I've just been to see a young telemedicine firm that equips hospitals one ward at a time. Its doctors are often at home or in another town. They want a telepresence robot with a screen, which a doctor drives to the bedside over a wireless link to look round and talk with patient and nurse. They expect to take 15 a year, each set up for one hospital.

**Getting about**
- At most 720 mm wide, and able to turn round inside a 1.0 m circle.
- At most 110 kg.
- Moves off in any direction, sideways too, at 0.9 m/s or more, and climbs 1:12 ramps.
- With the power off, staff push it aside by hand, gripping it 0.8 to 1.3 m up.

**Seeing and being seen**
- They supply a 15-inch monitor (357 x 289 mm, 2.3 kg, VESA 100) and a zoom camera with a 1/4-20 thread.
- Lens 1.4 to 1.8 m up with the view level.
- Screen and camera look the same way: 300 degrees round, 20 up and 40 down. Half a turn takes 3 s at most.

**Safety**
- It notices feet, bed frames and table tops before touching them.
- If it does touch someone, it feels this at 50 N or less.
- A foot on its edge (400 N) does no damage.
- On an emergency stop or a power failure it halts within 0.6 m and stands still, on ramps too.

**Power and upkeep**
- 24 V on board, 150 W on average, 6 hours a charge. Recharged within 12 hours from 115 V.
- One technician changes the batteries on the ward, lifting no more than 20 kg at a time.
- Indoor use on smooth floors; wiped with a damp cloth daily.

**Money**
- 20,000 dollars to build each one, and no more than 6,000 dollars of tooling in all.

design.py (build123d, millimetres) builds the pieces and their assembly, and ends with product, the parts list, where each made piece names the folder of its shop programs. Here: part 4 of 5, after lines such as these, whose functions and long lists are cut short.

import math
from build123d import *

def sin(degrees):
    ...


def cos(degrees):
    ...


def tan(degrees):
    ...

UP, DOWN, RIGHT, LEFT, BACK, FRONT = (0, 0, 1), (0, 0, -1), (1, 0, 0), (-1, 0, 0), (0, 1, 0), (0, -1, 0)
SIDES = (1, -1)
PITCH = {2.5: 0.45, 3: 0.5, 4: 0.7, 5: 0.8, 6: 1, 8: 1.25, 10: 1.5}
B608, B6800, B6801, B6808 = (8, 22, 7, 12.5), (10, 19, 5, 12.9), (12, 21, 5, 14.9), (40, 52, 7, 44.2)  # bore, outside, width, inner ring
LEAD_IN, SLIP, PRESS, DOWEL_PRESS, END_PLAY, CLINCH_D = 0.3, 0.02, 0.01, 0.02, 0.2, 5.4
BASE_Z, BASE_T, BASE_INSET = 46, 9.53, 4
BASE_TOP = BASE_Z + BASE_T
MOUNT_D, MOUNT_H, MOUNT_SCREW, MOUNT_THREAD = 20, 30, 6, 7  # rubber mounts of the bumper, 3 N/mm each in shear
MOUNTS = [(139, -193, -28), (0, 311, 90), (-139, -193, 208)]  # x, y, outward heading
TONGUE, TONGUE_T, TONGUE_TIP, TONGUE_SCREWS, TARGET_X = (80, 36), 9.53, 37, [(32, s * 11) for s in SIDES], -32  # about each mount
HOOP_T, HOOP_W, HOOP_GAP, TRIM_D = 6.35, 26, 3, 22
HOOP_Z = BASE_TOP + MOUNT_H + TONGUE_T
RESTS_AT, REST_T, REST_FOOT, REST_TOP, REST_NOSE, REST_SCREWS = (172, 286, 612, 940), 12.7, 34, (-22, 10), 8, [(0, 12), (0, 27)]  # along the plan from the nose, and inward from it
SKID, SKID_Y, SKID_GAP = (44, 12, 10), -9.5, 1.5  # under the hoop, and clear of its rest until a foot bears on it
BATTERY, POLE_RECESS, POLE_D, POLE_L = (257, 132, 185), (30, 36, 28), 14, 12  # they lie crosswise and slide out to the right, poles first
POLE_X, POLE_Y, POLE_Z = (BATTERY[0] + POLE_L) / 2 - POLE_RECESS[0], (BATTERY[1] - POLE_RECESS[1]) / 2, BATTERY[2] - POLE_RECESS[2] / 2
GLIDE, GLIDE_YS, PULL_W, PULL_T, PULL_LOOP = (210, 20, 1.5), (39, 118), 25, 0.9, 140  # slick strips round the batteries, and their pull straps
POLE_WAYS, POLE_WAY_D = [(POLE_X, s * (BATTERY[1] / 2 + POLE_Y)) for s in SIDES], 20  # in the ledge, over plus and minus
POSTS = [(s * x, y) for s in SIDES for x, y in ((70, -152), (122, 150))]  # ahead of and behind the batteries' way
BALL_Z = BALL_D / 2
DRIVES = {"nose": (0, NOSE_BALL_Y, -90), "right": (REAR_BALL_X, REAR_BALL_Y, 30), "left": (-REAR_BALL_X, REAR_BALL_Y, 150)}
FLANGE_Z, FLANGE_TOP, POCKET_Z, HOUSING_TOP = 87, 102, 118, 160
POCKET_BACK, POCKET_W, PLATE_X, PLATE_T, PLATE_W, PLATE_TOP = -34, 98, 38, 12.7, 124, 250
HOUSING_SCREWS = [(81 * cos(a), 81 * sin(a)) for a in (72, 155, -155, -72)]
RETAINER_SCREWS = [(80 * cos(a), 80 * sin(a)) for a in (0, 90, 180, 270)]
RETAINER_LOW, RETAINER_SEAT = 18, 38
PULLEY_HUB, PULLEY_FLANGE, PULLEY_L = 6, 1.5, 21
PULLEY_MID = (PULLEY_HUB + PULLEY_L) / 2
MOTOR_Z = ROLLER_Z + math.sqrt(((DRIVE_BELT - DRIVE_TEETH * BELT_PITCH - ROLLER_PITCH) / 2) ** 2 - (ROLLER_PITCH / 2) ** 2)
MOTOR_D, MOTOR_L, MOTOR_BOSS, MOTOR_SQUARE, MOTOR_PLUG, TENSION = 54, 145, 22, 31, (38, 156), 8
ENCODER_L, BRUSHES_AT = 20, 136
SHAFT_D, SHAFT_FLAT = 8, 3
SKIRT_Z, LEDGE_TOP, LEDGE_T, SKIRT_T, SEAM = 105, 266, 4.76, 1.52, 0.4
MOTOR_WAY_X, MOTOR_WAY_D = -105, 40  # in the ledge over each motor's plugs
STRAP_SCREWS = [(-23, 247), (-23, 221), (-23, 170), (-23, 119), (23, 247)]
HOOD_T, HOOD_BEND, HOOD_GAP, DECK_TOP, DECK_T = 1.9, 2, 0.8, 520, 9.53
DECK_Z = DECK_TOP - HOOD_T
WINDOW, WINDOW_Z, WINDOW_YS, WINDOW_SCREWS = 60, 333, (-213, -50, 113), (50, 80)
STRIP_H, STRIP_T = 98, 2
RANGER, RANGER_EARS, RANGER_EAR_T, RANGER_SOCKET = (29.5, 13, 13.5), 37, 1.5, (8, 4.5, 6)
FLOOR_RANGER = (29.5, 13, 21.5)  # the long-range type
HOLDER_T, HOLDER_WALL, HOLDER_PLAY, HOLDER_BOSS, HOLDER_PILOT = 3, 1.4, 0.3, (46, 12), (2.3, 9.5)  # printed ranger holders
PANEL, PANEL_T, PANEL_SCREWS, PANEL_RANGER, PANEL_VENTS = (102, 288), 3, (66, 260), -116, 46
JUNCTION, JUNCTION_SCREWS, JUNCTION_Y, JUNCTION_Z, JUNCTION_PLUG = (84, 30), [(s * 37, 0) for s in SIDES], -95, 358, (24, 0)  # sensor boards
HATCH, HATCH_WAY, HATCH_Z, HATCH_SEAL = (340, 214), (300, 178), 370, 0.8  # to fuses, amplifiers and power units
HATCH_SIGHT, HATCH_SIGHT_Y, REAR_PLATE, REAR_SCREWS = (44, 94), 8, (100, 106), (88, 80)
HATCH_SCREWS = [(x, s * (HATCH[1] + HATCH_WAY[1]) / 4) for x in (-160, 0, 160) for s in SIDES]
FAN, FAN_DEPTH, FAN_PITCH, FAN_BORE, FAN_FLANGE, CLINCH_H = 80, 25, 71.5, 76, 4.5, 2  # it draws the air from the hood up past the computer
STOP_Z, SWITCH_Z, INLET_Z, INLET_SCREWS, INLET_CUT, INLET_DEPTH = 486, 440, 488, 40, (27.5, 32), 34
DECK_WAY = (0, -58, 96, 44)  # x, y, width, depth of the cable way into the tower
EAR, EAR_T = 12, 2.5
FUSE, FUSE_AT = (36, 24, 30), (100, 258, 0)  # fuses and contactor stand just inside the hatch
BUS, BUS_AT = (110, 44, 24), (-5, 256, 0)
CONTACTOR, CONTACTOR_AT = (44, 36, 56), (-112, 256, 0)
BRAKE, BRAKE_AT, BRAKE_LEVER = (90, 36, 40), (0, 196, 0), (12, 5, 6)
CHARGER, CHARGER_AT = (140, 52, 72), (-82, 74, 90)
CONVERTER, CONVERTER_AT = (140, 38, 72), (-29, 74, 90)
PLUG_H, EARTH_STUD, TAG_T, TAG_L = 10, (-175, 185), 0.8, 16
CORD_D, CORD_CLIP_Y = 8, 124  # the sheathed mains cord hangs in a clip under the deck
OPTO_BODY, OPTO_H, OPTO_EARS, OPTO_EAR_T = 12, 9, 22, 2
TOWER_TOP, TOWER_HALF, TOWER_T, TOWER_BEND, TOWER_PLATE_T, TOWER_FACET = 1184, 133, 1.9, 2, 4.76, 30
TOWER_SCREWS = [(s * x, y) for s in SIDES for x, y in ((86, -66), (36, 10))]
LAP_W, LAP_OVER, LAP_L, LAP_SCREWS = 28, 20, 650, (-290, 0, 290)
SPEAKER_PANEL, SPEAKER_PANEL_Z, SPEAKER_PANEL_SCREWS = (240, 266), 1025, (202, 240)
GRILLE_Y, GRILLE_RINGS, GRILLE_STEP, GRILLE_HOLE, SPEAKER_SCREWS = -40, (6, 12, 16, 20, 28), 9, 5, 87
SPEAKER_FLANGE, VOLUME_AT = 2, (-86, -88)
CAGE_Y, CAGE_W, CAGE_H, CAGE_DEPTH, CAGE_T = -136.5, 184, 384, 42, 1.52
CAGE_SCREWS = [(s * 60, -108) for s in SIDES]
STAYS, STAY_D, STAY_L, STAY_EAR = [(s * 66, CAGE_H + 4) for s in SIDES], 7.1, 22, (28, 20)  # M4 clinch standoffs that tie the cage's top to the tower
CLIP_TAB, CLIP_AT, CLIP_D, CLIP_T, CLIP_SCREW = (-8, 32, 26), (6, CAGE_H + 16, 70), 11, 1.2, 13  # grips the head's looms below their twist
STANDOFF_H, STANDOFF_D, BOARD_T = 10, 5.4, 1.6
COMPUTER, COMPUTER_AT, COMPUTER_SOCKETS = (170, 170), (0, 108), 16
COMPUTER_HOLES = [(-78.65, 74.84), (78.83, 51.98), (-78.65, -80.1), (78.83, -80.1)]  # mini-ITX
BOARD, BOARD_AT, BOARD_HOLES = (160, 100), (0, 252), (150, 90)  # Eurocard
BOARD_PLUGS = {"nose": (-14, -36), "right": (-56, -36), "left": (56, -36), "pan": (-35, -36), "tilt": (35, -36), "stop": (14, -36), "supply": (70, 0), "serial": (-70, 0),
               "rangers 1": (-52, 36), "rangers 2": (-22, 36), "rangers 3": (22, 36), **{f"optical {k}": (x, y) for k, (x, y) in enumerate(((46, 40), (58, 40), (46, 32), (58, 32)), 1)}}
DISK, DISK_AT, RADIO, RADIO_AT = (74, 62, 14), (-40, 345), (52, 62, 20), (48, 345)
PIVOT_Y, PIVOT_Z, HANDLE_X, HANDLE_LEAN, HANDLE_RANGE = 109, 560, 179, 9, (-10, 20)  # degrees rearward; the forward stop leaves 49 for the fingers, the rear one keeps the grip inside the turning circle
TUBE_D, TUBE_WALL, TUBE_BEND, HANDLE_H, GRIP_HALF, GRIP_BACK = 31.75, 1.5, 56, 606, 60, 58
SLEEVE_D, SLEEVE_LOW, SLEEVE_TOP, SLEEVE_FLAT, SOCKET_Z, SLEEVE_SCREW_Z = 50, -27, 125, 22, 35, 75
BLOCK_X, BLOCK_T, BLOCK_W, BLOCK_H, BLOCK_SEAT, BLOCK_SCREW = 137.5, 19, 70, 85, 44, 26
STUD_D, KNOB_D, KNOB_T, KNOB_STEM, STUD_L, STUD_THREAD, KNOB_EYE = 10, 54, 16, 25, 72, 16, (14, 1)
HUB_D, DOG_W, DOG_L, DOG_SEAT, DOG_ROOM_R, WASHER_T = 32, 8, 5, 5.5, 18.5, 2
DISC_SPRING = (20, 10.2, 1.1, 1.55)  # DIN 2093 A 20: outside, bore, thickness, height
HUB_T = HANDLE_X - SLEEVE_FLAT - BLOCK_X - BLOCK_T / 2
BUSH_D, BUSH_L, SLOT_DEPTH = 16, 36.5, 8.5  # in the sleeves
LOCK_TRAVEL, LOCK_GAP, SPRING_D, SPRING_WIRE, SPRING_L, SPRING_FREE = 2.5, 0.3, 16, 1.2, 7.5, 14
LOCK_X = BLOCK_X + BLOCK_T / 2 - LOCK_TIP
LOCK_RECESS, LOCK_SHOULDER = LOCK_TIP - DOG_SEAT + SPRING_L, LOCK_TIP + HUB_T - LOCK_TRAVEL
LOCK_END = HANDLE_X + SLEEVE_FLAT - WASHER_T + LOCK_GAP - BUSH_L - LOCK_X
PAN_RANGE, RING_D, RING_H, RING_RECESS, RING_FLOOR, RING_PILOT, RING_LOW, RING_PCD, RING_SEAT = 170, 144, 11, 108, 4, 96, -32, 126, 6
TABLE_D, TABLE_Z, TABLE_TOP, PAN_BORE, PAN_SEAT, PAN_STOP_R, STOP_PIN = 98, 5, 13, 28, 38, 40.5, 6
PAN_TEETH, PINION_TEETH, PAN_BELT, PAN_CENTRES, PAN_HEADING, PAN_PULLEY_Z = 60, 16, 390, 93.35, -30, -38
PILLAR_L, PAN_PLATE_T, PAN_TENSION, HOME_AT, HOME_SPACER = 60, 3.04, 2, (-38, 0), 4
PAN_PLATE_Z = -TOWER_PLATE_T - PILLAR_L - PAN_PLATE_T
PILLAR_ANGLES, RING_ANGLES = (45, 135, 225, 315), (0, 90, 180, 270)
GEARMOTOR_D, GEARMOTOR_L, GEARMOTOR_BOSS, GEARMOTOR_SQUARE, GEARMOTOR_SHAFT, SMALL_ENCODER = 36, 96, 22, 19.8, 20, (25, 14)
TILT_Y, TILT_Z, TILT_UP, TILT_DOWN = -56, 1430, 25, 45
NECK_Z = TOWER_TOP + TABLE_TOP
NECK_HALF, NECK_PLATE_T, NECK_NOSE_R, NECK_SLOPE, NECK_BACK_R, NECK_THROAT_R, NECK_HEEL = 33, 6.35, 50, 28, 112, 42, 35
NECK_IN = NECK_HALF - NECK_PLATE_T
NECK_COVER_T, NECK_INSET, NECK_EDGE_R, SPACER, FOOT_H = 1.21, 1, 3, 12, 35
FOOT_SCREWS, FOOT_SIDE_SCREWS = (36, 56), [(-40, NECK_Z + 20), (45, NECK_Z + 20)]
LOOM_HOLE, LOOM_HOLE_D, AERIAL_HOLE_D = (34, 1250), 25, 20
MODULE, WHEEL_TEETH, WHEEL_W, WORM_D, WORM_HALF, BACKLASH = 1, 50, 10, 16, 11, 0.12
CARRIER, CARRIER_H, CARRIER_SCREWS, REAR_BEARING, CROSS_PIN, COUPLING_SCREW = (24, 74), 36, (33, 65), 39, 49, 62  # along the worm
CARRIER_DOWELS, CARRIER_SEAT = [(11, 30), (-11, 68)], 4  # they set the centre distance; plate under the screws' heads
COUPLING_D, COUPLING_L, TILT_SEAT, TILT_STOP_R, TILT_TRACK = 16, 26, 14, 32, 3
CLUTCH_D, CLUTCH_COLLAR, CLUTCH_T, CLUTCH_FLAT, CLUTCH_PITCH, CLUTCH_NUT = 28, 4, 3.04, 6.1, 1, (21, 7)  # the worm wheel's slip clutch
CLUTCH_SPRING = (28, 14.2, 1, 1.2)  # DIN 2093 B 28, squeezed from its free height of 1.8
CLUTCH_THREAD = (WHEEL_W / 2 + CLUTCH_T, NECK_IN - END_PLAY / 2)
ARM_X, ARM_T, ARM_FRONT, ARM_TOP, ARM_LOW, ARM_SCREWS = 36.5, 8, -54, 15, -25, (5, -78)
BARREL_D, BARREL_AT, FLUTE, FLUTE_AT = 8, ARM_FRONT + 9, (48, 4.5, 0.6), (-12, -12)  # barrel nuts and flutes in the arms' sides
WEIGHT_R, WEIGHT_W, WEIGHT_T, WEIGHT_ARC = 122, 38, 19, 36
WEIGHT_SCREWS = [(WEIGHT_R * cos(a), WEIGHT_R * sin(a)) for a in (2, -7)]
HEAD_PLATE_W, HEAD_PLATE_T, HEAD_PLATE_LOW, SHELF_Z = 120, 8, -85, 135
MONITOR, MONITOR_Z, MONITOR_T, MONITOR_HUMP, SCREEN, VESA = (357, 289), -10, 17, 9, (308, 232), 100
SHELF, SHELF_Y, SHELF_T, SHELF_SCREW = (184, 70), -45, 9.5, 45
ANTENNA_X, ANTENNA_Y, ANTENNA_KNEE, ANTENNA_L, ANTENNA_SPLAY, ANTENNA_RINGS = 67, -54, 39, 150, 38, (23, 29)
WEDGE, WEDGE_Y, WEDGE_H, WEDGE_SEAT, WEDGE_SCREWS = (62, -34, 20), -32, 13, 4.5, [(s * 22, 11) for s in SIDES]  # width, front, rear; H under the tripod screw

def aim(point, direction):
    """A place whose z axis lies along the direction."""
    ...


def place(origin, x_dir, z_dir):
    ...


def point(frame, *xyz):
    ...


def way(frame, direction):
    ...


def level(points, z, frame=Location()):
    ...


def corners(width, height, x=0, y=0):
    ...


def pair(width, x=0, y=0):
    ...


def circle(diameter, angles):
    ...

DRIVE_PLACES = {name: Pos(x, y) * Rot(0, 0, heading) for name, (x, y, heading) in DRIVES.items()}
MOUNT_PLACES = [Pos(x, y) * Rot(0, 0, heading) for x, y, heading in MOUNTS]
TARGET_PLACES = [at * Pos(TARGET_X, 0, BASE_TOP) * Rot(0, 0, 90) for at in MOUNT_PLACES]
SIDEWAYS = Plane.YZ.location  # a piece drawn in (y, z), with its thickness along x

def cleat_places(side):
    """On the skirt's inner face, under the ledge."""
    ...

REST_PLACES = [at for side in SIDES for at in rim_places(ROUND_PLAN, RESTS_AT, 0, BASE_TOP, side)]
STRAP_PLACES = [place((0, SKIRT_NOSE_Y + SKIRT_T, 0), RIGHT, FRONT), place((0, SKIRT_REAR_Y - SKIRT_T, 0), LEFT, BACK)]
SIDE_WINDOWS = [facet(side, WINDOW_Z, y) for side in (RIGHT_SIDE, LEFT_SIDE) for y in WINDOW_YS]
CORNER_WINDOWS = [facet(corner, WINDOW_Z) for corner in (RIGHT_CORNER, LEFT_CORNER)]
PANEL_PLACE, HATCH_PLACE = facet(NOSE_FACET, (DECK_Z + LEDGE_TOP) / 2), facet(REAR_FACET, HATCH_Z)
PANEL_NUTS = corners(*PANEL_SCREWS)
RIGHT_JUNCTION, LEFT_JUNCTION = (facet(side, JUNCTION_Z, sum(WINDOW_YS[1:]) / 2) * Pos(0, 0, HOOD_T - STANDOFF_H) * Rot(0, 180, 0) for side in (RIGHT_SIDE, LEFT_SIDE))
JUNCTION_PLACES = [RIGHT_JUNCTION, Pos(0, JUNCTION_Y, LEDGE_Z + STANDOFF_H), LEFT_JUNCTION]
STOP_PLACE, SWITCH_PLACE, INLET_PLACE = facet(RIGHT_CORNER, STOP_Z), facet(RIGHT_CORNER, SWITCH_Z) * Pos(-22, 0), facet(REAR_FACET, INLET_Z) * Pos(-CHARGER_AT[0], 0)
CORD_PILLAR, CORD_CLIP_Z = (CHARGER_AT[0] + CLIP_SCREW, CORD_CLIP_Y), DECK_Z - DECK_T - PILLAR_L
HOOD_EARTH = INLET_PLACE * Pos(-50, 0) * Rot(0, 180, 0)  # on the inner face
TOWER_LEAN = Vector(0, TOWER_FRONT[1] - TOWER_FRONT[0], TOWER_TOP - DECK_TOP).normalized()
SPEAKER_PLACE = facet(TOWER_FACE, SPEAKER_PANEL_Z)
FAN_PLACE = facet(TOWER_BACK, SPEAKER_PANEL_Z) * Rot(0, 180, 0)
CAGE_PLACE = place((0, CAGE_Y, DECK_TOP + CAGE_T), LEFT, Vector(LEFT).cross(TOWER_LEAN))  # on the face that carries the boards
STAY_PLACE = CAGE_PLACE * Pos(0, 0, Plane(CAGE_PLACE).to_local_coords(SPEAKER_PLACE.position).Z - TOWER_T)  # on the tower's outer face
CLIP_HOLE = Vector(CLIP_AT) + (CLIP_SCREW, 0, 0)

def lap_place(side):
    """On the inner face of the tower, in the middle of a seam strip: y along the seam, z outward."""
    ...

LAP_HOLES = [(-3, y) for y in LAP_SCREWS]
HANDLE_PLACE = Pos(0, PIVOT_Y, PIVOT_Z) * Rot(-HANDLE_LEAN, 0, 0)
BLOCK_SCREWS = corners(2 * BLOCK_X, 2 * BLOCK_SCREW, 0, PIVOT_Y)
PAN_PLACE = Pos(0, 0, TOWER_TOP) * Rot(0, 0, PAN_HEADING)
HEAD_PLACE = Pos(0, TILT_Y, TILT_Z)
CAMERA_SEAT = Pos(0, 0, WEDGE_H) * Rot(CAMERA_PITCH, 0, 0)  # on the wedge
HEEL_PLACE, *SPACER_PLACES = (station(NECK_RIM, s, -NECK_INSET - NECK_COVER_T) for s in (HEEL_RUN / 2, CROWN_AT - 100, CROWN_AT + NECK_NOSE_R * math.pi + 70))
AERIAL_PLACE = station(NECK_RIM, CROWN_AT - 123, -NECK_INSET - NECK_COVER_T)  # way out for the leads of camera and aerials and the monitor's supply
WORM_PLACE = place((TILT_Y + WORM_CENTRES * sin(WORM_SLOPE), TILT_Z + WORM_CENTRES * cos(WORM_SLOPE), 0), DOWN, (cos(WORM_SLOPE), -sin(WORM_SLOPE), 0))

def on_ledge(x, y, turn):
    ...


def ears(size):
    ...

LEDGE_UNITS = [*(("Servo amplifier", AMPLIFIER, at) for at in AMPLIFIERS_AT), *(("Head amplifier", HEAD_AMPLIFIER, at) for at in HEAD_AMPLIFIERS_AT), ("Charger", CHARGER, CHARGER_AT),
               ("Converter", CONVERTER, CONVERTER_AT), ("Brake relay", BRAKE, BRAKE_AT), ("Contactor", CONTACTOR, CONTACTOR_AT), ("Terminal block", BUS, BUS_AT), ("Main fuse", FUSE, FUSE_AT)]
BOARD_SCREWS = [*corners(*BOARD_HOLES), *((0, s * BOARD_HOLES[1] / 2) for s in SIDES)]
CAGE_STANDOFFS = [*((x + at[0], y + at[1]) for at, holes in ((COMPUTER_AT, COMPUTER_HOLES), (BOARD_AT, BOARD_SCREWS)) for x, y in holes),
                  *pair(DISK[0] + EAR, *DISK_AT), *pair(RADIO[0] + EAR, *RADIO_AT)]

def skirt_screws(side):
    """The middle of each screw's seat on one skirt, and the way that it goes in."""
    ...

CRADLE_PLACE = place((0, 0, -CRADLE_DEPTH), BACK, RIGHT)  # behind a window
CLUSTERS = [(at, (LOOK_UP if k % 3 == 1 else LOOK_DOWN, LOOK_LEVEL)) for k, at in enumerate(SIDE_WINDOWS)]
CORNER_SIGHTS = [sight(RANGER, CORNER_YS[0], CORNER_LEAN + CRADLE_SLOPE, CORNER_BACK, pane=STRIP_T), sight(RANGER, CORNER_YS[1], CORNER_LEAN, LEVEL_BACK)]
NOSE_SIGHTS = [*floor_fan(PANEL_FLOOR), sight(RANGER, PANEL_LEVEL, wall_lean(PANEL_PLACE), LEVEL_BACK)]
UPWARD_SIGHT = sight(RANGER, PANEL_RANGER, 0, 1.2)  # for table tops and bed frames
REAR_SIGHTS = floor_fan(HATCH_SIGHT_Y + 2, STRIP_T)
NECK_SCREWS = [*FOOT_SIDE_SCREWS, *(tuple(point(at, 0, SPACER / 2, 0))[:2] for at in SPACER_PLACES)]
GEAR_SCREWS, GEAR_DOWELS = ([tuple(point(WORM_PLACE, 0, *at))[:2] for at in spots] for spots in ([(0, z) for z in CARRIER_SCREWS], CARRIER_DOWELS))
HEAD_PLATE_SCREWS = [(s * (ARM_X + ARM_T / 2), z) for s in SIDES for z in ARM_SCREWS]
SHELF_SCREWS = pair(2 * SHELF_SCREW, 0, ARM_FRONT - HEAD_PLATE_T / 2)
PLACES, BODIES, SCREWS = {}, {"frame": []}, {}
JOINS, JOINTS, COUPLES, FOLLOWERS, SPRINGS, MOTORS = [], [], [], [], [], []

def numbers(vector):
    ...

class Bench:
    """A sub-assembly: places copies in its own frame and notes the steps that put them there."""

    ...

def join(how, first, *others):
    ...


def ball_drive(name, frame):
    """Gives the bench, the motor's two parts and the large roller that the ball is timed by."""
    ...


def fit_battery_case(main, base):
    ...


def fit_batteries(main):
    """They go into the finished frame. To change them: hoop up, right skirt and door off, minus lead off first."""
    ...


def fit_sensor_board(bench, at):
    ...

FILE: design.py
def build_base(main):
    fit_battery_case(main, main.put("Base plate", Pos(0, 0, BASE_Z)))
    for name, at in DRIVE_PLACES.items():
        drive, motor, large = ball_drive(name, at)
        main.take(drive, UP, 60)
        main.screws("Cap", 6, 55, level(HOUSING_SCREWS, FLANGE_TOP, at), DOWN)
        ball = main.put("Ball", at * aim((0, 0, BALL_Z), RIGHT), DOWN, 100, f"{name} ball")
        main.put("Retainer", at, DOWN, 60)
        main.screws("Cap", 4, 16, level(RETAINER_SCREWS, RETAINER_SEAT, at), UP)
        drive.joint(f"{name} ball", "frame", (0, 0, BALL_Z), RIGHT, type="ball")  # driven about this axis, free across it
        COUPLES.insert(0, {"follows": f"{name} roller A", "drive": f"{name} ball.turn", "between": [large, ball], "friction": True})
        MOTORS.append({"joint": f"{name} ball.turn", "by": motor, "rated": 5.7, "peak": 7.5, "speed": 980, "brake": False})  # 2 N m and 520 rpm, through 40:127 at 90%; the rollers slip at the peak
    mounts = [m[:2] for m in MOUNTS]
    main.several("Rubber mount", [Pos(p) for p in level(mounts, BASE_TOP)], UP)
    main.screws("Button", MOUNT_SCREW, 16, level(mounts, BASE_Z), UP)
    main.several("Optical sensor", TARGET_PLACES, UP)
    main.screws("Button", 3, 8, [p for at in TARGET_PLACES for p in level(pair(OPTO_EARS), OPTO_EAR_T, at)], DOWN)
    for number, at in enumerate(MOUNT_PLACES, 1):
        tongue = Bench(f"bumper tongue {number}", at * Pos(0, 0, HOOP_Z - TONGUE_T))
        join("press", tongue.put("Bumper tongue"), tongue.put("Dowel 4x24", aim((TARGET_X, 0, TONGUE_T), DOWN), UP))
        main.take(tongue, UP, 30)
    main.screws("Button", MOUNT_SCREW, 16, level(mounts, HOOP_Z), DOWN)
    main.several("Bumper rest", REST_PLACES, UP)
    main.screws("Cap", 5, 20, [p for at in REST_PLACES for p in level(REST_SCREWS, -BASE_T, at)], UP)
    main.several("Lower post", [Pos(p) for p in level(POSTS, BASE_TOP)], UP, 220)
    main.screws("Cap", 8, 25, level(POSTS, BASE_Z), UP)
    main.several("Stud M8x40", [Pos(p) for p in level(POSTS, LEDGE_TOP + 18)], UP)

    shelf = Bench("ledge weldment")  # TIG, from below
    ledge = shelf.put("Ledge", Pos(0, 0, LEDGE_TOP))
    join("weld", ledge, *shelf.several("Skirt cleat", cleat_places(1) + cleat_places(-1), DOWN), shelf.put("Seam strap", STRAP_PLACES[1], DOWN))
    join("press", ledge, *shelf.several("Clinch standoff", [Pos(p) for p in level(JUNCTION_SCREWS, -STANDOFF_H, JUNCTION_PLACES[1])], DOWN, 15))
    main.take(shelf, UP, 200)
    main.several("Pole grommet", [aim(p, DOWN) for p in level(POLE_WAYS, LEDGE_TOP)], UP)
    main.several("Ledge grommet", [at * aim((MOTOR_WAY_X, 0, LEDGE_TOP), DOWN) for at in DRIVE_PLACES.values()], UP)
    main.several("Upper post", [Pos(p) for p in level(POSTS, LEDGE_TOP)], UP)
    for piece, size, at in LEDGE_UNITS:
        main.put(piece, on_ledge(*at), UP, 260)
        main.screws("Button", 4, 8, level(ears(size), EAR_T, on_ledge(*at)), DOWN)
    fit_sensor_board(main, JUNCTION_PLACES[1])
    main.put("Earth tag", on_ledge(*EARTH_STUD, 90), UP)
    main.screws("Button", 4, 8, [(*EARTH_STUD, LEDGE_TOP + TAG_T)], DOWN)
    deck = Bench("deck")
    deck.put("Deck plate", Pos(0, 0, DECK_Z))
    deck.put("Pillar", Pos(*CORD_PILLAR, CORD_CLIP_Z), DOWN)
    deck.screws("Countersunk", 4, 20, [(*CORD_PILLAR, DECK_Z)], DOWN)
    deck.put("Cord clip", Pos(CHARGER_AT[0], CORD_CLIP_Y, CORD_CLIP_Z) * Rot(180, 0, 0), DOWN)
    deck.screws("Button", 4, 10, [(*CORD_PILLAR, CORD_CLIP_Z - 2 * CLIP_T)], UP)
    main.take(deck, UP, 120)
    main.screws("Countersunk", 8, 25, level(POSTS, DECK_Z), DOWN)
    main.put("Edge grommet", Pos(*DECK_WAY[:2], DECK_Z) * Rot(180, 0, 0), UP)
    fit_batteries(main)
    left, seam = Bench("left skirt"), [p for p in level(STRAP_SCREWS, SKIRT_T, STRAP_PLACES[0]) if p.X < 0]
    left.put("Left skirt")
    left.put("Seam strap", STRAP_PLACES[0], BACK)  # it comes off with the skirt, which frees the nose drive
    left.screws("Button", 4, 10, seam, BACK)
    main.take(left, LEFT, 330)
    main.put("Right skirt", source=RIGHT, travel=330)
    for p, along in skirt_screws(1) + skirt_screws(-1):
        if p not in seam:
            main.screws("Button", 4, 10, [p], along)
    bumper = Bench("bumper")
    hoop = bumper.put("Bumper hoop", Pos(0, 0, HOOP_Z))
    join("glue", hoop, *bumper.several("Bumper skid", [at * Pos(0, SKID_Y, HOOP_Z - BASE_TOP) for at in REST_PLACES], DOWN))  # epoxy
    main.take(bumper, UP, 200)
    main.screws("Countersunk", 4, 16, [p for at in MOUNT_PLACES for p in level(TONGUE_SCREWS, HOOP_Z + HOOP_T, at)], DOWN)
    join("glue", hoop, main.put("Bumper trim", Pos(0, 0, HOOP_Z + HOOP_T / 2), in_place="wound"))  # pushed on from the roll and butted; drawn endless


def fit_rangers(name, frame, holder, sights):
    bench = Bench(name, frame)
    block = bench.put(holder)
    for size, at, pane in sights:
        if pane:
            join("glue", block, bench.put("Ranger pane", at * Pos(0, 0, size[2] + END_PLAY), way(at, DOWN), 90))  # silicone
        bench.put("Floor ranger" if size == FLOOR_RANGER else "Infrared ranger", at, way(at, DOWN), 70)
        bench.several("Tapping screw", [aim(p, way(at, DOWN)) for p in level(pair(RANGER_EARS), 0, at)], way(at, DOWN), 70)
    return bench


def build_hood():
    bench = Bench("hood")
    hood = bench.put("Hood")
    for at, holes in ((PANEL_PLACE, PANEL_NUTS), (HATCH_PLACE, HATCH_SCREWS)):
        join("press", hood, *bench.several("Clinch nut", [aim(p, way(at, DOWN)) for p in level(holes, 0, at)], way(at, DOWN)))
    for at in (RIGHT_JUNCTION, LEFT_JUNCTION):
        join("press", hood, *bench.several("Clinch standoff", [aim(p, way(at, UP)) for p in level(JUNCTION_SCREWS, -STANDOFF_H, at)], way(at, DOWN), 15))
        fit_sensor_board(bench, at)
    outside, flipped = Pos(0, 0, HOOD_T), Pos(0, 0, HOOD_T + STRIP_T) * Rot(0, 180, 0)
    for piece, at, lie in (("Sensor strip", SIDE_WINDOWS[0], outside), ("Sensor strip", SIDE_WINDOWS[3], flipped), ("Corner window", CORNER_WINDOWS[0], outside), ("Corner window", CORNER_WINDOWS[1], flipped)):
        bench.put(piece, at * lie, way(at, UP))
    for number, (at, seats) in enumerate(CLUSTERS, 1):
        cluster = Bench(f"ranger cluster {number}", at * CRADLE_PLACE)
        cluster.put("Sensor cradle")
        for on in seats:
            cluster.several("Infrared ranger", [on], way(on, UP), RANGER_SOCKET[2] + 1, then=(0, 40, 0))
            cluster.screws("Button", 2.5, 5, level(pair(RANGER_EARS), RANGER_EAR_T, on), way(on, DOWN))
        bench.take(cluster, way(at, DOWN), 20)
        bench.screws("Button", 2.5, 8, level(corners(*WINDOW_SCREWS), HOOD_T + STRIP_T, at), way(at, DOWN))
    for number, at in enumerate(CORNER_WINDOWS, 1):
        inward = way(at, DOWN)
        bench.take(fit_rangers(f"corner rangers {number}", at * outside, "Corner holder", CORNER_SIGHTS), inward, 20)
        bench.screws("Button", 2.5, 10, level(corners(*WINDOW_SCREWS), HOOD_T + STRIP_T, at), inward)
        bench.several("Nut M2.5", [aim(p, inward) for p in level(corners(*WINDOW_SCREWS), -HOLDER_T, at)], inward)
    panel, bolts = Bench("vent panel", PANEL_PLACE * outside), pair(RANGER_EARS, 0, PANEL_RANGER)
    panel.put("Vent panel")
    panel.take(fit_rangers("nose rangers", panel.frame, "Nose holder", NOSE_SIGHTS), DOWN, 20)
    panel.put("Infrared ranger", UPWARD_SIGHT[1], DOWN)
    panel.screws("Button", 2.5, 20, level(bolts, PANEL_T), DOWN)
    panel.several("Nut M2.5", [aim(p, DOWN) for p in level(pair(RANGER_EARS), 0, UPWARD_SIGHT[1])], DOWN)
    bench.take(panel, way(PANEL_PLACE, UP), 50)
    bench.screws("Button", 4, 8, level(PANEL_NUTS, PANEL_T, panel.frame), way(PANEL_PLACE, DOWN))
    door = Bench("service hatch", HATCH_PLACE * Pos(0, 0, HOOD_T + HATCH_SEAL))
    join("glue", door.put("Service hatch"), door.put("Hatch seal", source=DOWN))
    door.take(fit_rangers("rear rangers", door.frame, "Rear holder", REAR_SIGHTS), DOWN, 20)
    join("glue", "Service hatch-1", "Rear holder-1")  # bedded in silicone, since the fuses lie under it
    bolts = corners(*REAR_SCREWS, 0, HATCH_SIGHT_Y)
    door.screws("Button", 2.5, 8, level(bolts, HOOD_T), DOWN)
    door.several("Nut M2.5", [aim(p, DOWN) for p in level(bolts, -HOLDER_T)], DOWN)
    bench.take(door, way(HATCH_PLACE, UP), 50)
    bench.screws("Button", 4, 8, level(HATCH_SCREWS, HOOD_T, door.frame), way(HATCH_PLACE, DOWN))
    bench.unit({"Stop button collar": "frame", "Stop button head": "stop button"}, STOP_PLACE * outside, way(STOP_PLACE, UP))
    bench.joint("stop button", "frame", STOP_PLACE.position, way(STOP_PLACE, DOWN), type="slide", range=[0, 4])
    bench.put("Stop button contacts", STOP_PLACE, way(STOP_PLACE, DOWN), 20)
    bench.put("Power switch", SWITCH_PLACE, way(SWITCH_PLACE, DOWN))  # its toggle is drawn as one with its case
    bench.put("Switch nut", SWITCH_PLACE * outside, way(SWITCH_PLACE, UP))
    bench.put("Mains inlet", INLET_PLACE * outside, way(INLET_PLACE, UP))
    bench.screws("Button", 3, 8, level(pair(INLET_SCREWS), HOOD_T + 3, INLET_PLACE), way(INLET_PLACE, DOWN))
    bench.several("Nut M3", [aim(p, way(INLET_PLACE, DOWN)) for p in level(pair(INLET_SCREWS), 0, INLET_PLACE)], way(INLET_PLACE, DOWN), 20)
    bench.screws("Button", 4, 8, [point(HOOD_EARTH, 0, 0, -HOOD_T)], way(HOOD_EARTH, UP))
    bench.put("Earth tag", HOOD_EARTH, way(HOOD_EARTH, UP))  # on a masked spot
    bench.put("Nut M4", HOOD_EARTH * Pos(0, 0, TAG_T), way(HOOD_EARTH, UP))
    return bench


def build_cage(main):
    bench = Bench("card cage", CAGE_PLACE)
    cage = bench.put("Card cage")
    join("press", cage, *bench.several("Clinch standoff", [Pos(p) for p in level(CAGE_STANDOFFS, -CAGE_T)], DOWN, 15))
    join("press", cage, bench.put("Clinch nut", aim(CLIP_HOLE - (0, 0, CAGE_T), DOWN), DOWN, 80))
    bench.put("Cable clip", Pos(CLIP_AT), UP)
    bench.screws("Button", 4, 8, [CLIP_HOLE + (0, 0, 2 * CLIP_T)], DOWN)
    main.take(bench, UP, 30)
    main.screws("Cap", 5, 12, level(CAGE_SCREWS, DECK_TOP + CAGE_T), DOWN)
    for piece, at, holes, thickness in (("Computer", COMPUTER_AT, COMPUTER_HOLES, BOARD_T), ("Motion board", BOARD_AT, BOARD_SCREWS, BOARD_T),
                                        ("Disk", DISK_AT, ears(DISK), EAR_T), ("Radio", RADIO_AT, ears(RADIO), EAR_T)):
        on = CAGE_PLACE * Pos(*at, STANDOFF_H - CAGE_T)
        main.put(piece, on, way(on, UP), 50)
        main.screws("Button", 3, 6, level(holes, thickness, on), way(on, DOWN))


def build_worm_gear():
    """The worm with its bearings, coupling and motor."""
    bench = Bench("worm unit", SIDEWAYS * WORM_PLACE, "neck")
    bench.joint("worm", "neck", (0, 0, CARRIER[0]), UP)
    carrier = bench.put("Worm carrier")
    rear = bench.bearing(6800, Pos(0, 0, REAR_BEARING), UP, "worm", "neck", 40)
    join("press", carrier, rear[1])
    shaft = Bench("worm shaft", bench.frame, "worm")
    worm = shaft.put("Worm")
    front = shaft.bearing(6800, Pos(0, 0, CARRIER[0]), UP, "worm", "neck", 35)  # pressed on by its inner ring
    bench.take(shaft, DOWN, 35)  # a sleeve in the carrier's bore backs the rear inner ring
    join("press", worm, front[0], rear[0])
    coupling = bench.put("Coupling", source=UP, travel=35, body="worm")
    join("press", bench.put("Dowel 3x16", aim((0, -COUPLING_D / 2, CROSS_PIN), BACK), BACK, 30, "worm"), worm, coupling)
    *motor, _ = bench.unit({"Tilt motor": "neck", "Tilt motor shaft": "worm", "Tilt encoder": "neck"}, place((0, 0, CARRIER[1]), BACK, DOWN), UP)
    bench.screws("Cap", 3, 30, level(corners(GEARMOTOR_SQUARE, GEARMOTOR_SQUARE), sum(CARRIER) / 2), UP, spare=30)
    bench.screws("Set", 4, 5, [(0, SHAFT_FLAT + 5, COUPLING_SCREW)], FRONT, "worm")
    MOTORS.append({"joint": "tilt", "by": motor, "rated": 2.4, "peak": 2.4, "speed": 36, "brake": False})  # 0.3 N m and 300 rpm, through 1:50 at 35%, are 5.3; the clutch sets the limit. It homes on its upper stop
    return bench, worm


def build_neck():
    """Laid out in (y, z); z is the robot's x."""
    bench = Bench("neck", SIDEWAYS, "neck")
    right = bench.put("Right neck plate", Pos(0, 0, NECK_IN))
    join("press", right, bench.bearing(6801, Pos(TILT_Y, TILT_Z, NECK_IN), DOWN, "head", "neck")[1])
    axle = Bench("tilt axle", SIDEWAYS * Pos(TILT_Y, TILT_Z), "head")
    axle.put("Tilt pin")
    wheel = axle.put("Worm wheel", source=UP, travel=60)
    # 1110 N on two greased faces: the nuts are set and locked so that it slips at 2.4 N m, which with the head's weight is 60 to 90 N on a finger under the screen; 22 N lift it off
    axle.put("Clutch washer", Pos(0, 0, WHEEL_W / 2), UP, 50)
    axle.put("Clutch spring", Pos(0, 0, CLUTCH_THREAD[0]), UP, 50)
    for k in range(2):
        axle.put("Jam nut M14", Pos(0, 0, CLUTCH_THREAD[0] + CLUTCH_SPRING[3] + k * CLUTCH_NUT[1]), UP, 50)
    bench.take(axle, DOWN, 40)
    gear, worm = build_worm_gear()
    bench.take(gear, way(WORM_PLACE, BACK), 110)
    join("press", right, *bench.several("Dowel 4x12", [aim(p, DOWN) for p in level(GEAR_DOWELS, NECK_HALF)], UP, 15))
    bench.screws("Button", 4, 12, level(GEAR_SCREWS, NECK_IN + CARRIER_SEAT), DOWN)
    COUPLES.append({"follows": "worm", "drive": "tilt", "ratio": WHEEL_TEETH, "between": [worm, wheel]})  # packed with tacky gear grease, and run in until the bronze has bedded
    bench.put("Neck foot", source=DOWN)
    bench.several("Neck spacer", [at * Pos(0, SPACER / 2) for at in SPACER_PLACES], DOWN)
    bench.screws("Countersunk", 4, 16, level(NECK_SCREWS, NECK_HALF), DOWN)
    bench.put("Neck cover", source=DOWN, travel=80)
    bench.put("Small grommet", AERIAL_PLACE * aim((0, -NECK_COVER_T, 0), BACK), way(AERIAL_PLACE, FRONT), 15)
    for at in (HEEL_PLACE, *SPACER_PLACES):
        bench.screws("Button", 3, 8, [point(at, 0, -NECK_COVER_T, 0)], way(at, BACK))
    lid = Bench("left neck plate", SIDEWAYS, "neck")
    left = lid.put("Left neck plate", Pos(0, 0, -NECK_IN))
    join("press", left, lid.bearing(6801, aim((TILT_Y, TILT_Z, -NECK_IN), DOWN), UP, "head", "neck")[1])
    lid.put("Grommet", Pos(*LOOM_HOLE, -NECK_HALF), DOWN, 15)
    bench.take(lid, DOWN, 30)
    bench.screws("Countersunk", 4, 16, level(NECK_SCREWS, -NECK_HALF), UP)
    bench.screws("Button", 4, 12, level(GEAR_SCREWS, -NECK_IN - CARRIER_SEAT), UP)
    bench.frame = Pos(0, 0, TOWER_TOP)
    spindle = Bench("pan spindle", bench.frame, "neck")
    join("press", spindle.put("Pan shaft"), spindle.put("Dowel 6x12", Pos(0, -PAN_STOP_R, TABLE_TOP - 12), UP, 15))
    bench.take(spindle, DOWN, 20)
    bench.screws("Countersunk", 5, 20, level(corners(*FOOT_SCREWS), TABLE_Z), UP)
    return bench


def build_tower():
    bench = Bench("tower")
    shell = bench.put("Tower shell")
    for at, holes in ((SPEAKER_PLACE, corners(*SPEAKER_PANEL_SCREWS)), *((lap_place(s), LAP_HOLES) for s in SIDES)):
        join("press", shell, *bench.several("Clinch nut", [aim(p, way(at, DOWN)) for p in level(holes, 0, at)], way(at, DOWN), 15, then=TOWER_LEAN * LAP_L))
    join("press", shell, *bench.several("Cage standoff", [STAY_PLACE * Pos(*at) for at in STAYS], way(STAY_PLACE, DOWN)))
    top = bench.put("Tower top", Pos(0, 0, TOWER_TOP), TOWER_LEAN, 15)
    join("weld", shell, top, bench.put("Tower foot", Pos(0, 0, DECK_TOP), -TOWER_LEAN, 15))  # TIG, ground flush
    bench.frame = PAN_PLACE
    housing = Bench("pan bearings", PAN_PLACE)  # pressed in by their outer rings
    ring = housing.put("Pan ring")
    for z, source in ((RING_FLOOR - B6808[2], UP), (RING_LOW, DOWN)):
        join("press", ring, housing.bearing(6808, Pos(0, 0, z), source, "neck", "frame")[1])
    bench.take(housing, UP, 40)
    bench.screws("Cap", 4, 12, level(circle(RING_PCD, RING_ANGLES), RING_SEAT), DOWN)
    pillars = circle(RING_PCD, PILLAR_ANGLES)
    bench.several("Pillar", [Pos(p) for p in level(pillars, PAN_PLATE_Z + PAN_PLATE_T)], DOWN, 40)
    bench.screws("Cap", 4, 20, level(pillars, RING_SEAT), DOWN)
    bench.take(build_neck(), UP, 90)
    bench.put("Circlip", Pos(0, 0, RING_LOW - 1.75), DOWN, 35)
    wheel = bench.put("Pan pulley", place((0, 0, PAN_PULLEY_Z), (cos(90 - PAN_HEADING), sin(90 - PAN_HEADING), 0), DOWN), DOWN, 30, "neck")
    join("glue", wheel, bench.put("Home mark", aim((*HOME_AT, PAN_PULLEY_Z - PULLEY_L), DOWN), DOWN, 30, "neck"))
    across = Rot(0, 0, 90 - PAN_HEADING)
    bench.screws("Set", 4, 10, [point(across, PAN_SEAT / 2 + 9, 0, PAN_PULLEY_Z - PULLEY_HUB / 2)], way(across, LEFT), "neck")

    drive, belt_z = Bench("pan drive", PAN_PLACE), PAN_PULLEY_Z - PULLEY_MID
    drive.put("Pan motor plate", Pos(0, 0, PAN_PLATE_Z))
    *motor, _ = drive.unit({"Pan motor": "frame", "Pan motor shaft": "pan motor", "Pan encoder": "frame"}, Pos(PAN_CENTRES, 0, PAN_PLATE_Z), DOWN)
    drive.screws("Button", 3, 8, level(corners(GEARMOTOR_SQUARE, GEARMOTOR_SQUARE, PAN_CENTRES), PAN_PLATE_Z + PAN_PLATE_T), DOWN)
    pinion = drive.put("Pan pinion", Pos(PAN_CENTRES, 0, belt_z - PULLEY_MID), UP, 25, "pan motor")
    drive.screws("Set", 4, 5, [(PAN_CENTRES + SHAFT_FLAT + 5, 0, belt_z - PULLEY_MID + PULLEY_HUB / 2)], LEFT, "pan motor")
    home = Pos(*HOME_AT, PAN_PLATE_Z - HOME_SPACER - OPTO_EAR_T) * Rot(0, 0, 90)  # its face is 5.8 under the pulley, in the middle of its range
    drive.several("Sensor spacer", [Pos(p) for p in level(pair(OPTO_EARS), OPTO_EAR_T, home)], DOWN, 15)
    drive.put("Optical sensor", home, DOWN, 15)
    drive.screws("Button", 3, 10, level(pair(OPTO_EARS), 0, home), UP)
    bench.take(drive, DOWN, 30)
    belt = bench.put("Pan belt", Pos(0, 0, belt_z), in_place="wound")  # an endless belt, looped on as the drive goes in
    bench.screws("Cap", 4, 12, level(pillars, PAN_PLATE_Z), UP)
    bench.joint("pan motor", "frame", (PAN_CENTRES, 0, PAN_PLATE_Z), UP)
    COUPLES.append({"follows": "pan motor", "drive": "pan", "between": [pinion, wheel], "belt": belt})
    MOTORS.append({"joint": "pan", "by": motor, "rated": 4.2, "peak": 6.5, "speed": 90, "brake": False})  # 1.2 N m and 60 rpm, through 16:60 at 95%; the belt sets the peak
    return bench


def close_tower(main):
    panel, speaker = Bench("speaker panel", SPEAKER_PLACE * Pos(0, 0, TOWER_T)), corners(SPEAKER_SCREWS, SPEAKER_SCREWS, 0, GRILLE_Y)
    panel.put("Speaker panel")
    panel.put("Speaker", Pos(0, GRILLE_Y), DOWN)
    panel.screws("Button", 4, 10, level(speaker, TOWER_T), DOWN)
    panel.several("Nut M4", [aim(p, DOWN) for p in level(speaker, -SPEAKER_FLANGE)], DOWN, 15)
    _, shaft = panel.unit({"Volume control": "frame", "Volume shaft": "volume"}, Pos(*VOLUME_AT), DOWN)
    panel.put("Volume nut", Pos(*VOLUME_AT, TOWER_T), UP)
    join("press", shaft, panel.put("Volume knob", Pos(*VOLUME_AT), UP, 25, "volume"))
    panel.joint("volume", "frame", (*VOLUME_AT, 0), UP, range=[-150, 150])
    main.take(panel, way(SPEAKER_PLACE, UP), 50)
    main.screws("Button", 4, 8, level(corners(*SPEAKER_PANEL_SCREWS), 2 * TOWER_T, SPEAKER_PLACE), way(SPEAKER_PLACE, DOWN))
    back = Bench("tower cover")  # the strips are spot welded
    cover = back.put("Tower cover")
    for side in SIDES:
        join("weld", cover, back.put("Seam strip", lap_place(side) * Pos(0, 0, TOWER_T), way(lap_place(side), UP)))
    inward, bolts = way(FAN_PLACE, UP), corners(FAN_PITCH, FAN_PITCH)
    back.unit({"Fan frame": "frame", "Fan rotor": "fan"}, FAN_PLACE, inward)
    back.joint("fan", "frame", point(FAN_PLACE, 0, 0, FAN_DEPTH / 2), inward)
    back.screws("Button", 4, 12, level(bolts, -TOWER_T, FAN_PLACE), inward)
    back.several("Nut M4", [FAN_PLACE * Pos(x, y, FAN_FLANGE) for x, y in bolts], inward, FAN_DEPTH)
    main.take(back, BACK, 60)
    for side in SIDES:
        main.screws("Button", 4, 8, level(LAP_HOLES, 2 * TOWER_T, lap_place(side)), way(lap_place(side), DOWN))


def build_handle():
    """A disc spring in the left pivot keeps the handle from falling; teeth in the right one lock it, until the knob is undone by two turns."""
    bench, outer = Bench("handle", HANDLE_PLACE, "handle"), HANDLE_X + SLEEVE_FLAT
    bench.put("Handle")
    for side in SIDES:
        at = Pos(side * HANDLE_X, 0) * Rot(0, 0, 90 - side * 90)
        bench.put("Handle sleeve", at, DOWN, 100)
        bench.screws("Set", 6, 8, [point(at, -TUBE_D / 2 - 8, 0, SLEEVE_SCREW_Z)], (side, 0, 0))
    upright = Rot(HANDLE_LEAN, 0, 0) * SIDEWAYS
    hub = bench.put("Friction hub", place((SLEEVE_FLAT + HUB_T / 2 - HANDLE_X, 0, 0), DOWN, RIGHT), RIGHT, 20)
    left = bench.put("Left pivot block", Pos(-BLOCK_X, 0) * upright, RIGHT, 15, "frame")
    bench.put("Pivot bush", aim((WASHER_T + END_PLAY - outer, 0, 0), RIGHT), LEFT, 45)
    bench.put("Washer M10", aim((-outer, 0, 0), RIGHT), LEFT, 15)
    bench.put("Disc spring", aim((-outer, 0, 0), LEFT), LEFT, 15, "frame")
    bench.screws("Button", STUD_D, 80, [(-outer - DISC_SPRING[3], 0, 0)], RIGHT, "frame")  # 80 degrees more squeeze the disc to 1520 N; it is drawn free
    bench.put("Jam nut M10", aim((BLOCK_T / 2 - BLOCK_X, 0, 0), RIGHT), RIGHT, 15, "frame")

    on_teeth = place((LOCK_X, 0, 0), DOWN, RIGHT)
    lock = bench.put("Lock hub", on_teeth, LEFT, 20, "lock")
    spring = bench.put("Lock spring", on_teeth * Pos(0, 0, LOCK_RECESS - SPRING_L), LEFT, 15, "frame")
    right = bench.put("Right pivot block", Pos(BLOCK_X, 0) * upright, LEFT, 15, "frame")
    bench.put("Pivot bush", aim((LOCK_X + LOCK_END + BUSH_L, 0, 0), LEFT), RIGHT, 45, "lock")
    washer = bench.put("Washer M10", aim((outer + LOCK_GAP, 0, 0), LEFT), RIGHT, 15, "lock")
    knob = bench.put("Clamp knob", aim((outer + LOCK_GAP, 0, 0), RIGHT), RIGHT, STUD_L + 5, "clamp")
    bench.joint("clamp", "frame", (outer, 0, 0), RIGHT, type="screw", pitch=PITCH[STUD_D], range=[0, 9 * 360], comes_out=True)
    bench.joint("handle", "frame", (0, 0, 0), LEFT, range=list(HANDLE_RANGE), after={"clamp": 720}, holds_by=[lock, right])
    bench.joint("lock", "handle", (HANDLE_X, 0, 0), RIGHT, type="slide", range=[0, LOCK_TRAVEL])
    FOLLOWERS.append({"joint": "lock", "between": [washer, knob], "toward": 1})
    foot, head = (numbers(point(HANDLE_PLACE * on_teeth, 0, 0, z)) for z in (LOCK_RECESS - SPRING_L, LOCK_RECESS))
    SPRINGS.append({"copy": spring, "from": ["frame", foot], "to": ["lock", head]})
    return bench, [{"joint": "handle", "at": end, "between": [hub, left]} for end in HANDLE_RANGE]

def build_head(main):
    main.frame, main.body = HEAD_PLACE, "head"
    for side in SIDES:
        x = side * (ARM_X + ARM_T / 2)
        arm = Bench(f"{'right' if side > 0 else 'left'} head arm", HEAD_PLACE * Pos(x, 0), "head")
        lever = arm.put("Head arm", SIDEWAYS)
        join("press", lever, arm.put("Dowel 6x14", aim((side * ARM_T / 2, -TILT_STOP_R, 0), (-side, 0, 0)), RIGHT, 20))
        arm.several("Barrel nut", [place((0, BARREL_AT, z), FRONT, RIGHT) for z in ARM_SCREWS], RIGHT, 15)
        main.take(arm, (side, 0, 0), 30)
        join("press", main.put("Dowel 4x28", aim((x, 0, ARM_TOP), DOWN), UP, 32), lever, "Tilt pin-1")
        main.put("Counterweight", Pos(x + side * (ARM_T + WEIGHT_T) / 2, 0) * SIDEWAYS, (side, 0, 0))
        main.screws("Button", 5, 25, level(WEIGHT_SCREWS, side * (ARM_X + ARM_T + WEIGHT_T), SIDEWAYS), (-side, 0, 0))
    on_plate = place((0, ARM_FRONT, 0), RIGHT, FRONT)
    main.put("Head plate", on_plate, FRONT)
    main.screws("Countersunk", 4, 20, level(HEAD_PLATE_SCREWS, HEAD_PLATE_T, on_plate), BACK)

    top = SHELF_Z + SHELF_T
    eye = Bench("camera", HEAD_PLACE * Pos(0, WEDGE_Y, top), "head")
    eye.put("Camera wedge")
    eye.unit({"Camera body": "head", "Camera lens": "head", "Microphone": "head"}, CAMERA_SEAT, UP)
    eye.put("Tripod screw", CAMERA_SEAT * aim((0, 0, -WEDGE_SEAT), DOWN), way(CAMERA_SEAT, DOWN), 25)
    shelf = Bench("camera shelf", HEAD_PLACE, "head")
    shelf.put("Camera shelf", Pos(0, 0, SHELF_Z))
    shelf.take(eye, UP, 30)
    shelf.screws("Cap", 4, 16, level(WEDGE_SCREWS, SHELF_Z, Pos(0, WEDGE_Y)), UP)
    for side in SIDES:
        shelf.unit({"Antenna jack": "head", "Antenna": "head"}, Pos(side * ANTENNA_X, ANTENNA_Y, top) * Rot(0, 0, 90 - side * 90), UP)
    shelf.several("Antenna nut", [aim((s * ANTENNA_X, ANTENNA_Y, SHELF_Z), DOWN) for s in SIDES], DOWN, 15)
    main.take(shelf, UP, 30)
    main.screws("Countersunk", 4, 20, level(SHELF_SCREWS, top), DOWN)
    main.unit({"Monitor case": "head", "Monitor screen": "head"}, on_plate * Pos(0, MONITOR_Z, HEAD_PLATE_T), FRONT, 90)
    for p in level(corners(VESA, VESA, 0, MONITOR_Z), 0, on_plate):
        main.screws("Cap", 4, 16, [p], FRONT)


def build():
    main = Bench("robot")
    main.joint("pan", "frame", (0, 0, TOWER_TOP), UP, "neck", range=[-PAN_RANGE, PAN_RANGE])
    main.joint("tilt", "neck", (0, TILT_Y, TILT_Z), RIGHT, "head", range=[-TILT_UP, TILT_DOWN])
    build_base(main)
    main.take(build_hood(), UP, 270)
    build_cage(main)
    main.take(build_tower(), FRONT, 4, then=TOWER_LEAN * (CAGE_H + 40))  # it comes down ahead of its place, so that its standoffs pass the cage's ears
    for x, y in TOWER_SCREWS:  # through the open back
        main.screws("Cap", 6, 16, [(x, y, DECK_TOP + TOWER_PLATE_T)], DOWN, spare=15, then=(-x, 80 - y, 0))
    main.screws("Button", 4, 8, level(STAYS, 0, CAGE_PLACE), way(CAGE_PLACE, DOWN))
    close_tower(main)
    handle, stops = build_handle()
    main.take(handle, BACK, 120)
    main.screws("Cap", 6, 55, level(BLOCK_SCREWS, DECK_TOP + BLOCK_SEAT), DOWN, spare=BLOCK_H - BLOCK_SEAT + 4)
    build_head(main)
    return main.steps, stops


def copies(name, piece):
    return [at * piece for at in PLACES[name]]


# ---------------------------------------------------------------- wiring

RED, BLACK, GREY, GREEN = "red plastic", "black rubber", "grey plastic", "green plastic"
AXES, CABLES = (*DRIVES, "pan", "tilt"), []


def cable(d, finish, *route):
    """A lead through corners, which are rounded. A body's name on the route holds for the corners after it."""
    body, stops = "frame", []
    for item in route:
        if isinstance(item, str):
            body = item
        else:
            stops.append((body, Vector(item)))
    runs = [b - a for (_, a), (_, b) in zip(stops, stops[1:])]
    legs = [run.normalized() for run in runs]
    through = [(*stops[0], legs[0])]
    for k, ((body, corner), before, after) in enumerate(zip(stops[1:], legs, legs[1:])):
        setback = 3.6 * d * tan(before.get_angle(after) / 2)
        if body == "head":  # the loops at the tilt joint hang free
            setback = max(setback, 0.48 * min(runs[k].length, runs[k + 1].length))
        through += [(body, corner - before * setback, before), (body, corner + after * setback, after)] if setback > 0.5 else [(body, corner, (before + after).normalized())]
    through.append((*stops[-1], legs[-1]))
    CABLES.append({"d": d, "finish": finish, "through": [[body, [round(v, 2) for v in p], [round(v, 3) for v in along]] for body, p, along in through]})


def socket(size, at, x, y=0):
    """A way of the socket strip of a unit on the ledge."""
    return point(on_ledge(*at), x, y, size[2] + PLUG_H)


def amplifier(axis, share, side=0):
    """A way of an axis's amplifier, at a share of its length from the middle."""
    _, size, at = LEDGE_UNITS[AXES.index(axis)]
    return socket(size, at, share * size[0], 3.5 * side)


def above(p, z):
    return Vector(p.X, p.Y, z)


def jumper(d, finish, a, b, rise, *between):
    """It rises from both sockets, and takes the short way between them."""
    cable(d, finish, a, above(a, a.Z + rise), *between, above(b, b.Z + rise), b)


def lead_out(frame, x, y, z, length):
    """A terminal on the back of a part, and a corner behind it."""
    return [point(frame, x, y, z), point(frame, x, y, z - length)]


def card(at, x, y, height, clear):
    """A corner behind a socket in the card cage, and the socket."""
    return [point(CAGE_PLACE, at[0] + x, at[1] + y, z) for z in (clear, STANDOFF_H - CAGE_T + height)]


class Riser:
    """Hands out the lanes that run side by side through the deck and up behind the cards."""

    def __init__(self):
        self.free = [(4.2 * column, depth) for column in range(-10, 11) for depth in (66, 74, 82, 90)]

    def lane(self, x, top=40):
        x, depth = min(self.free, key=lambda lane: abs(lane[0] + x))
        self.free.remove((x, depth))
        return [point(CAGE_PLACE, x, y, depth) for y in (-60, top)], depth

    def to_card(self, x, at, across, up, height):
        corners_below, depth = self.lane(x, max(at[1] + up - 110, 0))
        return [*corners_below, *card(at, across, up, height, depth)]

    def to_board(self, x, plug, across=0, up=0):
        return self.to_card(x, BOARD_AT, BOARD_PLUGS[plug][0] + across, BOARD_PLUGS[plug][1] + up, BOARD_T)


BUNDLE = {"monitor": (-2.6, 0.1), "camera": (0.9, 3.4), "encoder": (1.8, -0.5), "aerial 1": (3.6, 2.2), "aerial 2": (3.1, -2.9), RED: (4.3, 0.2), BLACK: (-1.9, 3.9), "supply": (0.2, -3.5)}
CLIP_DEPTH = CLIP_AT[2] + CLIP_T + CLIP_D / 2


def through_pan(lead, x, y):
    """Through the clip and up the hollow pan shaft; the free length between them takes the twist."""
    gripped = [point(CAGE_PLACE, CLIP_AT[0] + BUNDLE[lead][0], CLIP_AT[1] + up, CLIP_DEPTH + BUNDLE[lead][1]) for up in (-20, 0, 20)]
    return [*gripped, (2 * x - 14, 2 * y - 12, TOWER_TOP - 190), (x, y, TOWER_TOP - 110), "neck", (x, y, TOWER_TOP)]


def up_the_neck(lead, x, y):
    """From the pan shaft round the inside of the neck's back."""
    return [*through_pan(lead, x, y), (x, y, NECK_Z + FOOT_H + 14 - y / 2), (x + 6, 86, 1254 - y), (x + 6, 128 + y / 2, 1296)]


def wire_power(riser):
    ways = [[socket(BUS, BUS_AT, x, y) for x in range(start, start + 32, 8) for y in (-3.5, 3.5)] for start in (-48, -12, 24)]
    ground, motor_plus, fused = (iter(pole) for pole in ways)
    pole_z, inner = BASE_TOP + GLIDE[2] + POLE_Z, BATTERY[1] / 2 - POLE_Y - POLE_D / 2
    plus, minus = level(POLE_WAYS, pole_z + POLE_D / 2)
    cable(5, RED, (POLE_X, -inner, pole_z), (POLE_X, inner, pole_z))
    main_minus, main_plus = next(ground), socket(FUSE, FUSE_AT, 10)
    cable(5, BLACK, minus, above(minus, 300), (99, -60, 300), (99, 100, 300), (99, 162, 300), (-62, 162, 300), (-62, 200, 332), above(main_minus, 326), main_minus)
    cable(5, RED, plus, above(plus, 346), above(main_plus, 346), main_plus)
    jumper(5, RED, socket(FUSE, FUSE_AT, -10), ways[2][-1], 24)
    for pole, x, z in ((next(fused), -15, 366), (next(motor_plus), -7, 358)):
        terminal = socket(CONTACTOR, CONTACTOR_AT, x)
        cable(5, RED, pole, above(pole, 322), (-60, 232, z - 22), above(terminal, z), terminal)

    drive, common, push = (lead_out(SWITCH_PLACE, x, 0, -13, 30) for x in (-4, 0, 4))
    button = [lead_out(STOP_PLACE, x, y, -40, 16) for x, y in corners(14, 10)]
    cable(1.8, RED, *push, *button[2][::-1])
    for ends, d, to, y, z in ((common, 2.4, next(fused), 200, 340), (drive, 2.4, socket(CONVERTER, CONVERTER_AT, 50), 100, 400), (button[0], 1.8, socket(CONVERTER, CONVERTER_AT, 44), 100, 404),
                              (button[1], 1.8, socket(CONTACTOR, CONTACTOR_AT, 16, 4), 200, 356), (button[3], 1.8, socket(BRAKE, BRAKE_AT, 39, -3.5), 200, 360)):
        cable(d, RED, *ends, (150, y, z), above(to, z), to)
    jumper(2.4, BLACK, socket(CONVERTER, CONVERTER_AT, 62), next(ground), 20)
    jumper(1.8, RED, socket(CONTACTOR, CONTACTOR_AT, 16), socket(CONTACTOR, CONTACTOR_AT, 1, 4), 10)
    jumper(1.8, RED, socket(CONTACTOR, CONTACTOR_AT, 1, -4), socket(BRAKE, BRAKE_AT, 34, -3.5), 14)
    jumper(1.8, BLACK, socket(BRAKE, BRAKE_AT, 36, 3.5), socket(CONVERTER, CONVERTER_AT, 57), 18)
    for x, y, finish, across in ((16, -4, RED, -1.25), (9, -4, BLACK, 1.25)):
        coil = socket(CONTACTOR, CONTACTOR_AT, x, y)
        cable(1.8, finish, coil, above(coil, 350), (across - 56, 150, 380), (across - 56, 0, 380), *riser.to_board(0, "stop", across))

    gland, cord_z = socket(CHARGER, CHARGER_AT, -40), CORD_CLIP_Z - CLIP_T - CORD_D / 2
    cable(CORD_D, BLACK, *lead_out(INLET_PLACE, 0, 0, -INLET_DEPTH, 10), (gland.X, CORD_CLIP_Y + 20, cord_z), above(gland, cord_z), gland)
    for tag, x in zip(PLACES["Earth tag"], (10, -10)):
        cable(2.6, GREEN, *lead_out(INLET_PLACE, x, 0, -INLET_DEPTH, 16), *(point(tag, 0, -TAG_L - back, z) for back, z in ((16, 48), (16, 2.2), (0, 2.2))))
    jumper(2.4, RED, socket(CHARGER, CHARGER_AT, 60, -3.5), next(fused), 22)
    jumper(2.4, BLACK, socket(CHARGER, CHARGER_AT, 60, 3.5), next(ground), 22)

    for side, finish in zip(SIDES, (RED, BLACK)):
        a, b, c = (socket(CONVERTER, CONVERTER_AT, x + 3 * side) for x in (-56, -42, -28))
        cable(2.4, finish, a, above(a, 405), *riser.to_card(8, COMPUTER_AT, 4 * side, -72, COMPUTER_SOCKETS))
        cable(1.8, finish, b, above(b, 412), *riser.to_board(-8, "supply", 0, 2.5 * side))
        cable(1.4, finish, c, above(c, 400), *riser.lane(-24, 300)[0], *lead_out(FAN_PLACE, 3 * side, -10, FAN_DEPTH, -20)[::-1])
        for name in AXES:
            jumper(2.6, finish, next(motor_plus if side > 0 else ground), amplifier(name, 0.4, side), 22)


def wire_motors(riser):
    for name in AXES:
        command = amplifier(name, -0.4)
        cable(3.2, GREY, command, above(command, 384), *riser.to_board(command.X / 4, name, 4))
    for number, (name, frame) in enumerate(DRIVE_PLACES.items()):
        for side, finish in zip(SIDES, (RED, BLACK)):
            feed, output = (socket(BRAKE, BRAKE_AT, (-12, 10, -34)[number] + 4 * side, y) for y in (3.5, -3.5))
            brush = point(frame, PLATE_X - BRUSHES_AT, 10 * side, MOTOR_Z + MOTOR_PLUG[0] - 6)
            jumper(2.6, finish, amplifier(name, 0.2, side), feed, 26)
            cable(2.6, finish, output, above(output, 360), above(brush, 360), brush)
        encoder = point(frame, PLATE_X - MOTOR_PLUG[1], 0, MOTOR_Z + MOTOR_PLUG[0])
        cable(3.2, GREY, encoder, above(encoder, 400), *riser.to_board(encoder.X / 3, name, -4))

    pan_end, tilt_end = PAN_PLACE * Pos(PAN_CENTRES, 0, PAN_PLATE_Z - GEARMOTOR_L), SIDEWAYS * WORM_PLACE * Pos(0, 0, CARRIER[1] + GEARMOTOR_L)
    for side, finish in zip(SIDES, (RED, BLACK)):
        pan, tilt = (amplifier(name, -0.2, side) for name in ("pan", "tilt"))
        cable(2, finish, pan, above(pan, 384), *riser.lane(30, 300)[0], point(CAGE_PLACE, -40, CAGE_H + 10, 70), *lead_out(pan_end, 2 * side, -15, 0, 45)[::-1])
        cable(2, finish, tilt, above(tilt, 384), *riser.lane(-14, 300)[0], *up_the_neck(finish, 2 + 1.5 * side, 9), *lead_out(tilt_end, -15, 2 * side, 0, -44)[::-1])
    cable(3.2, GREY, *card(BOARD_AT, BOARD_PLUGS["pan"][0] - 4, BOARD_PLUGS["pan"][1], BOARD_T, 56)[::-1], *lead_out(pan_end, 0, 0, -SMALL_ENCODER[1], 45)[::-1])
    cable(3.2, GREY, *card(BOARD_AT, BOARD_PLUGS["tilt"][0] - 4, BOARD_PLUGS["tilt"][1], BOARD_T, CLIP_DEPTH)[::-1], *up_the_neck("encoder", 7.5, 6), *lead_out(tilt_end, -7, 0, SMALL_ENCODER[1], -28)[::-1])
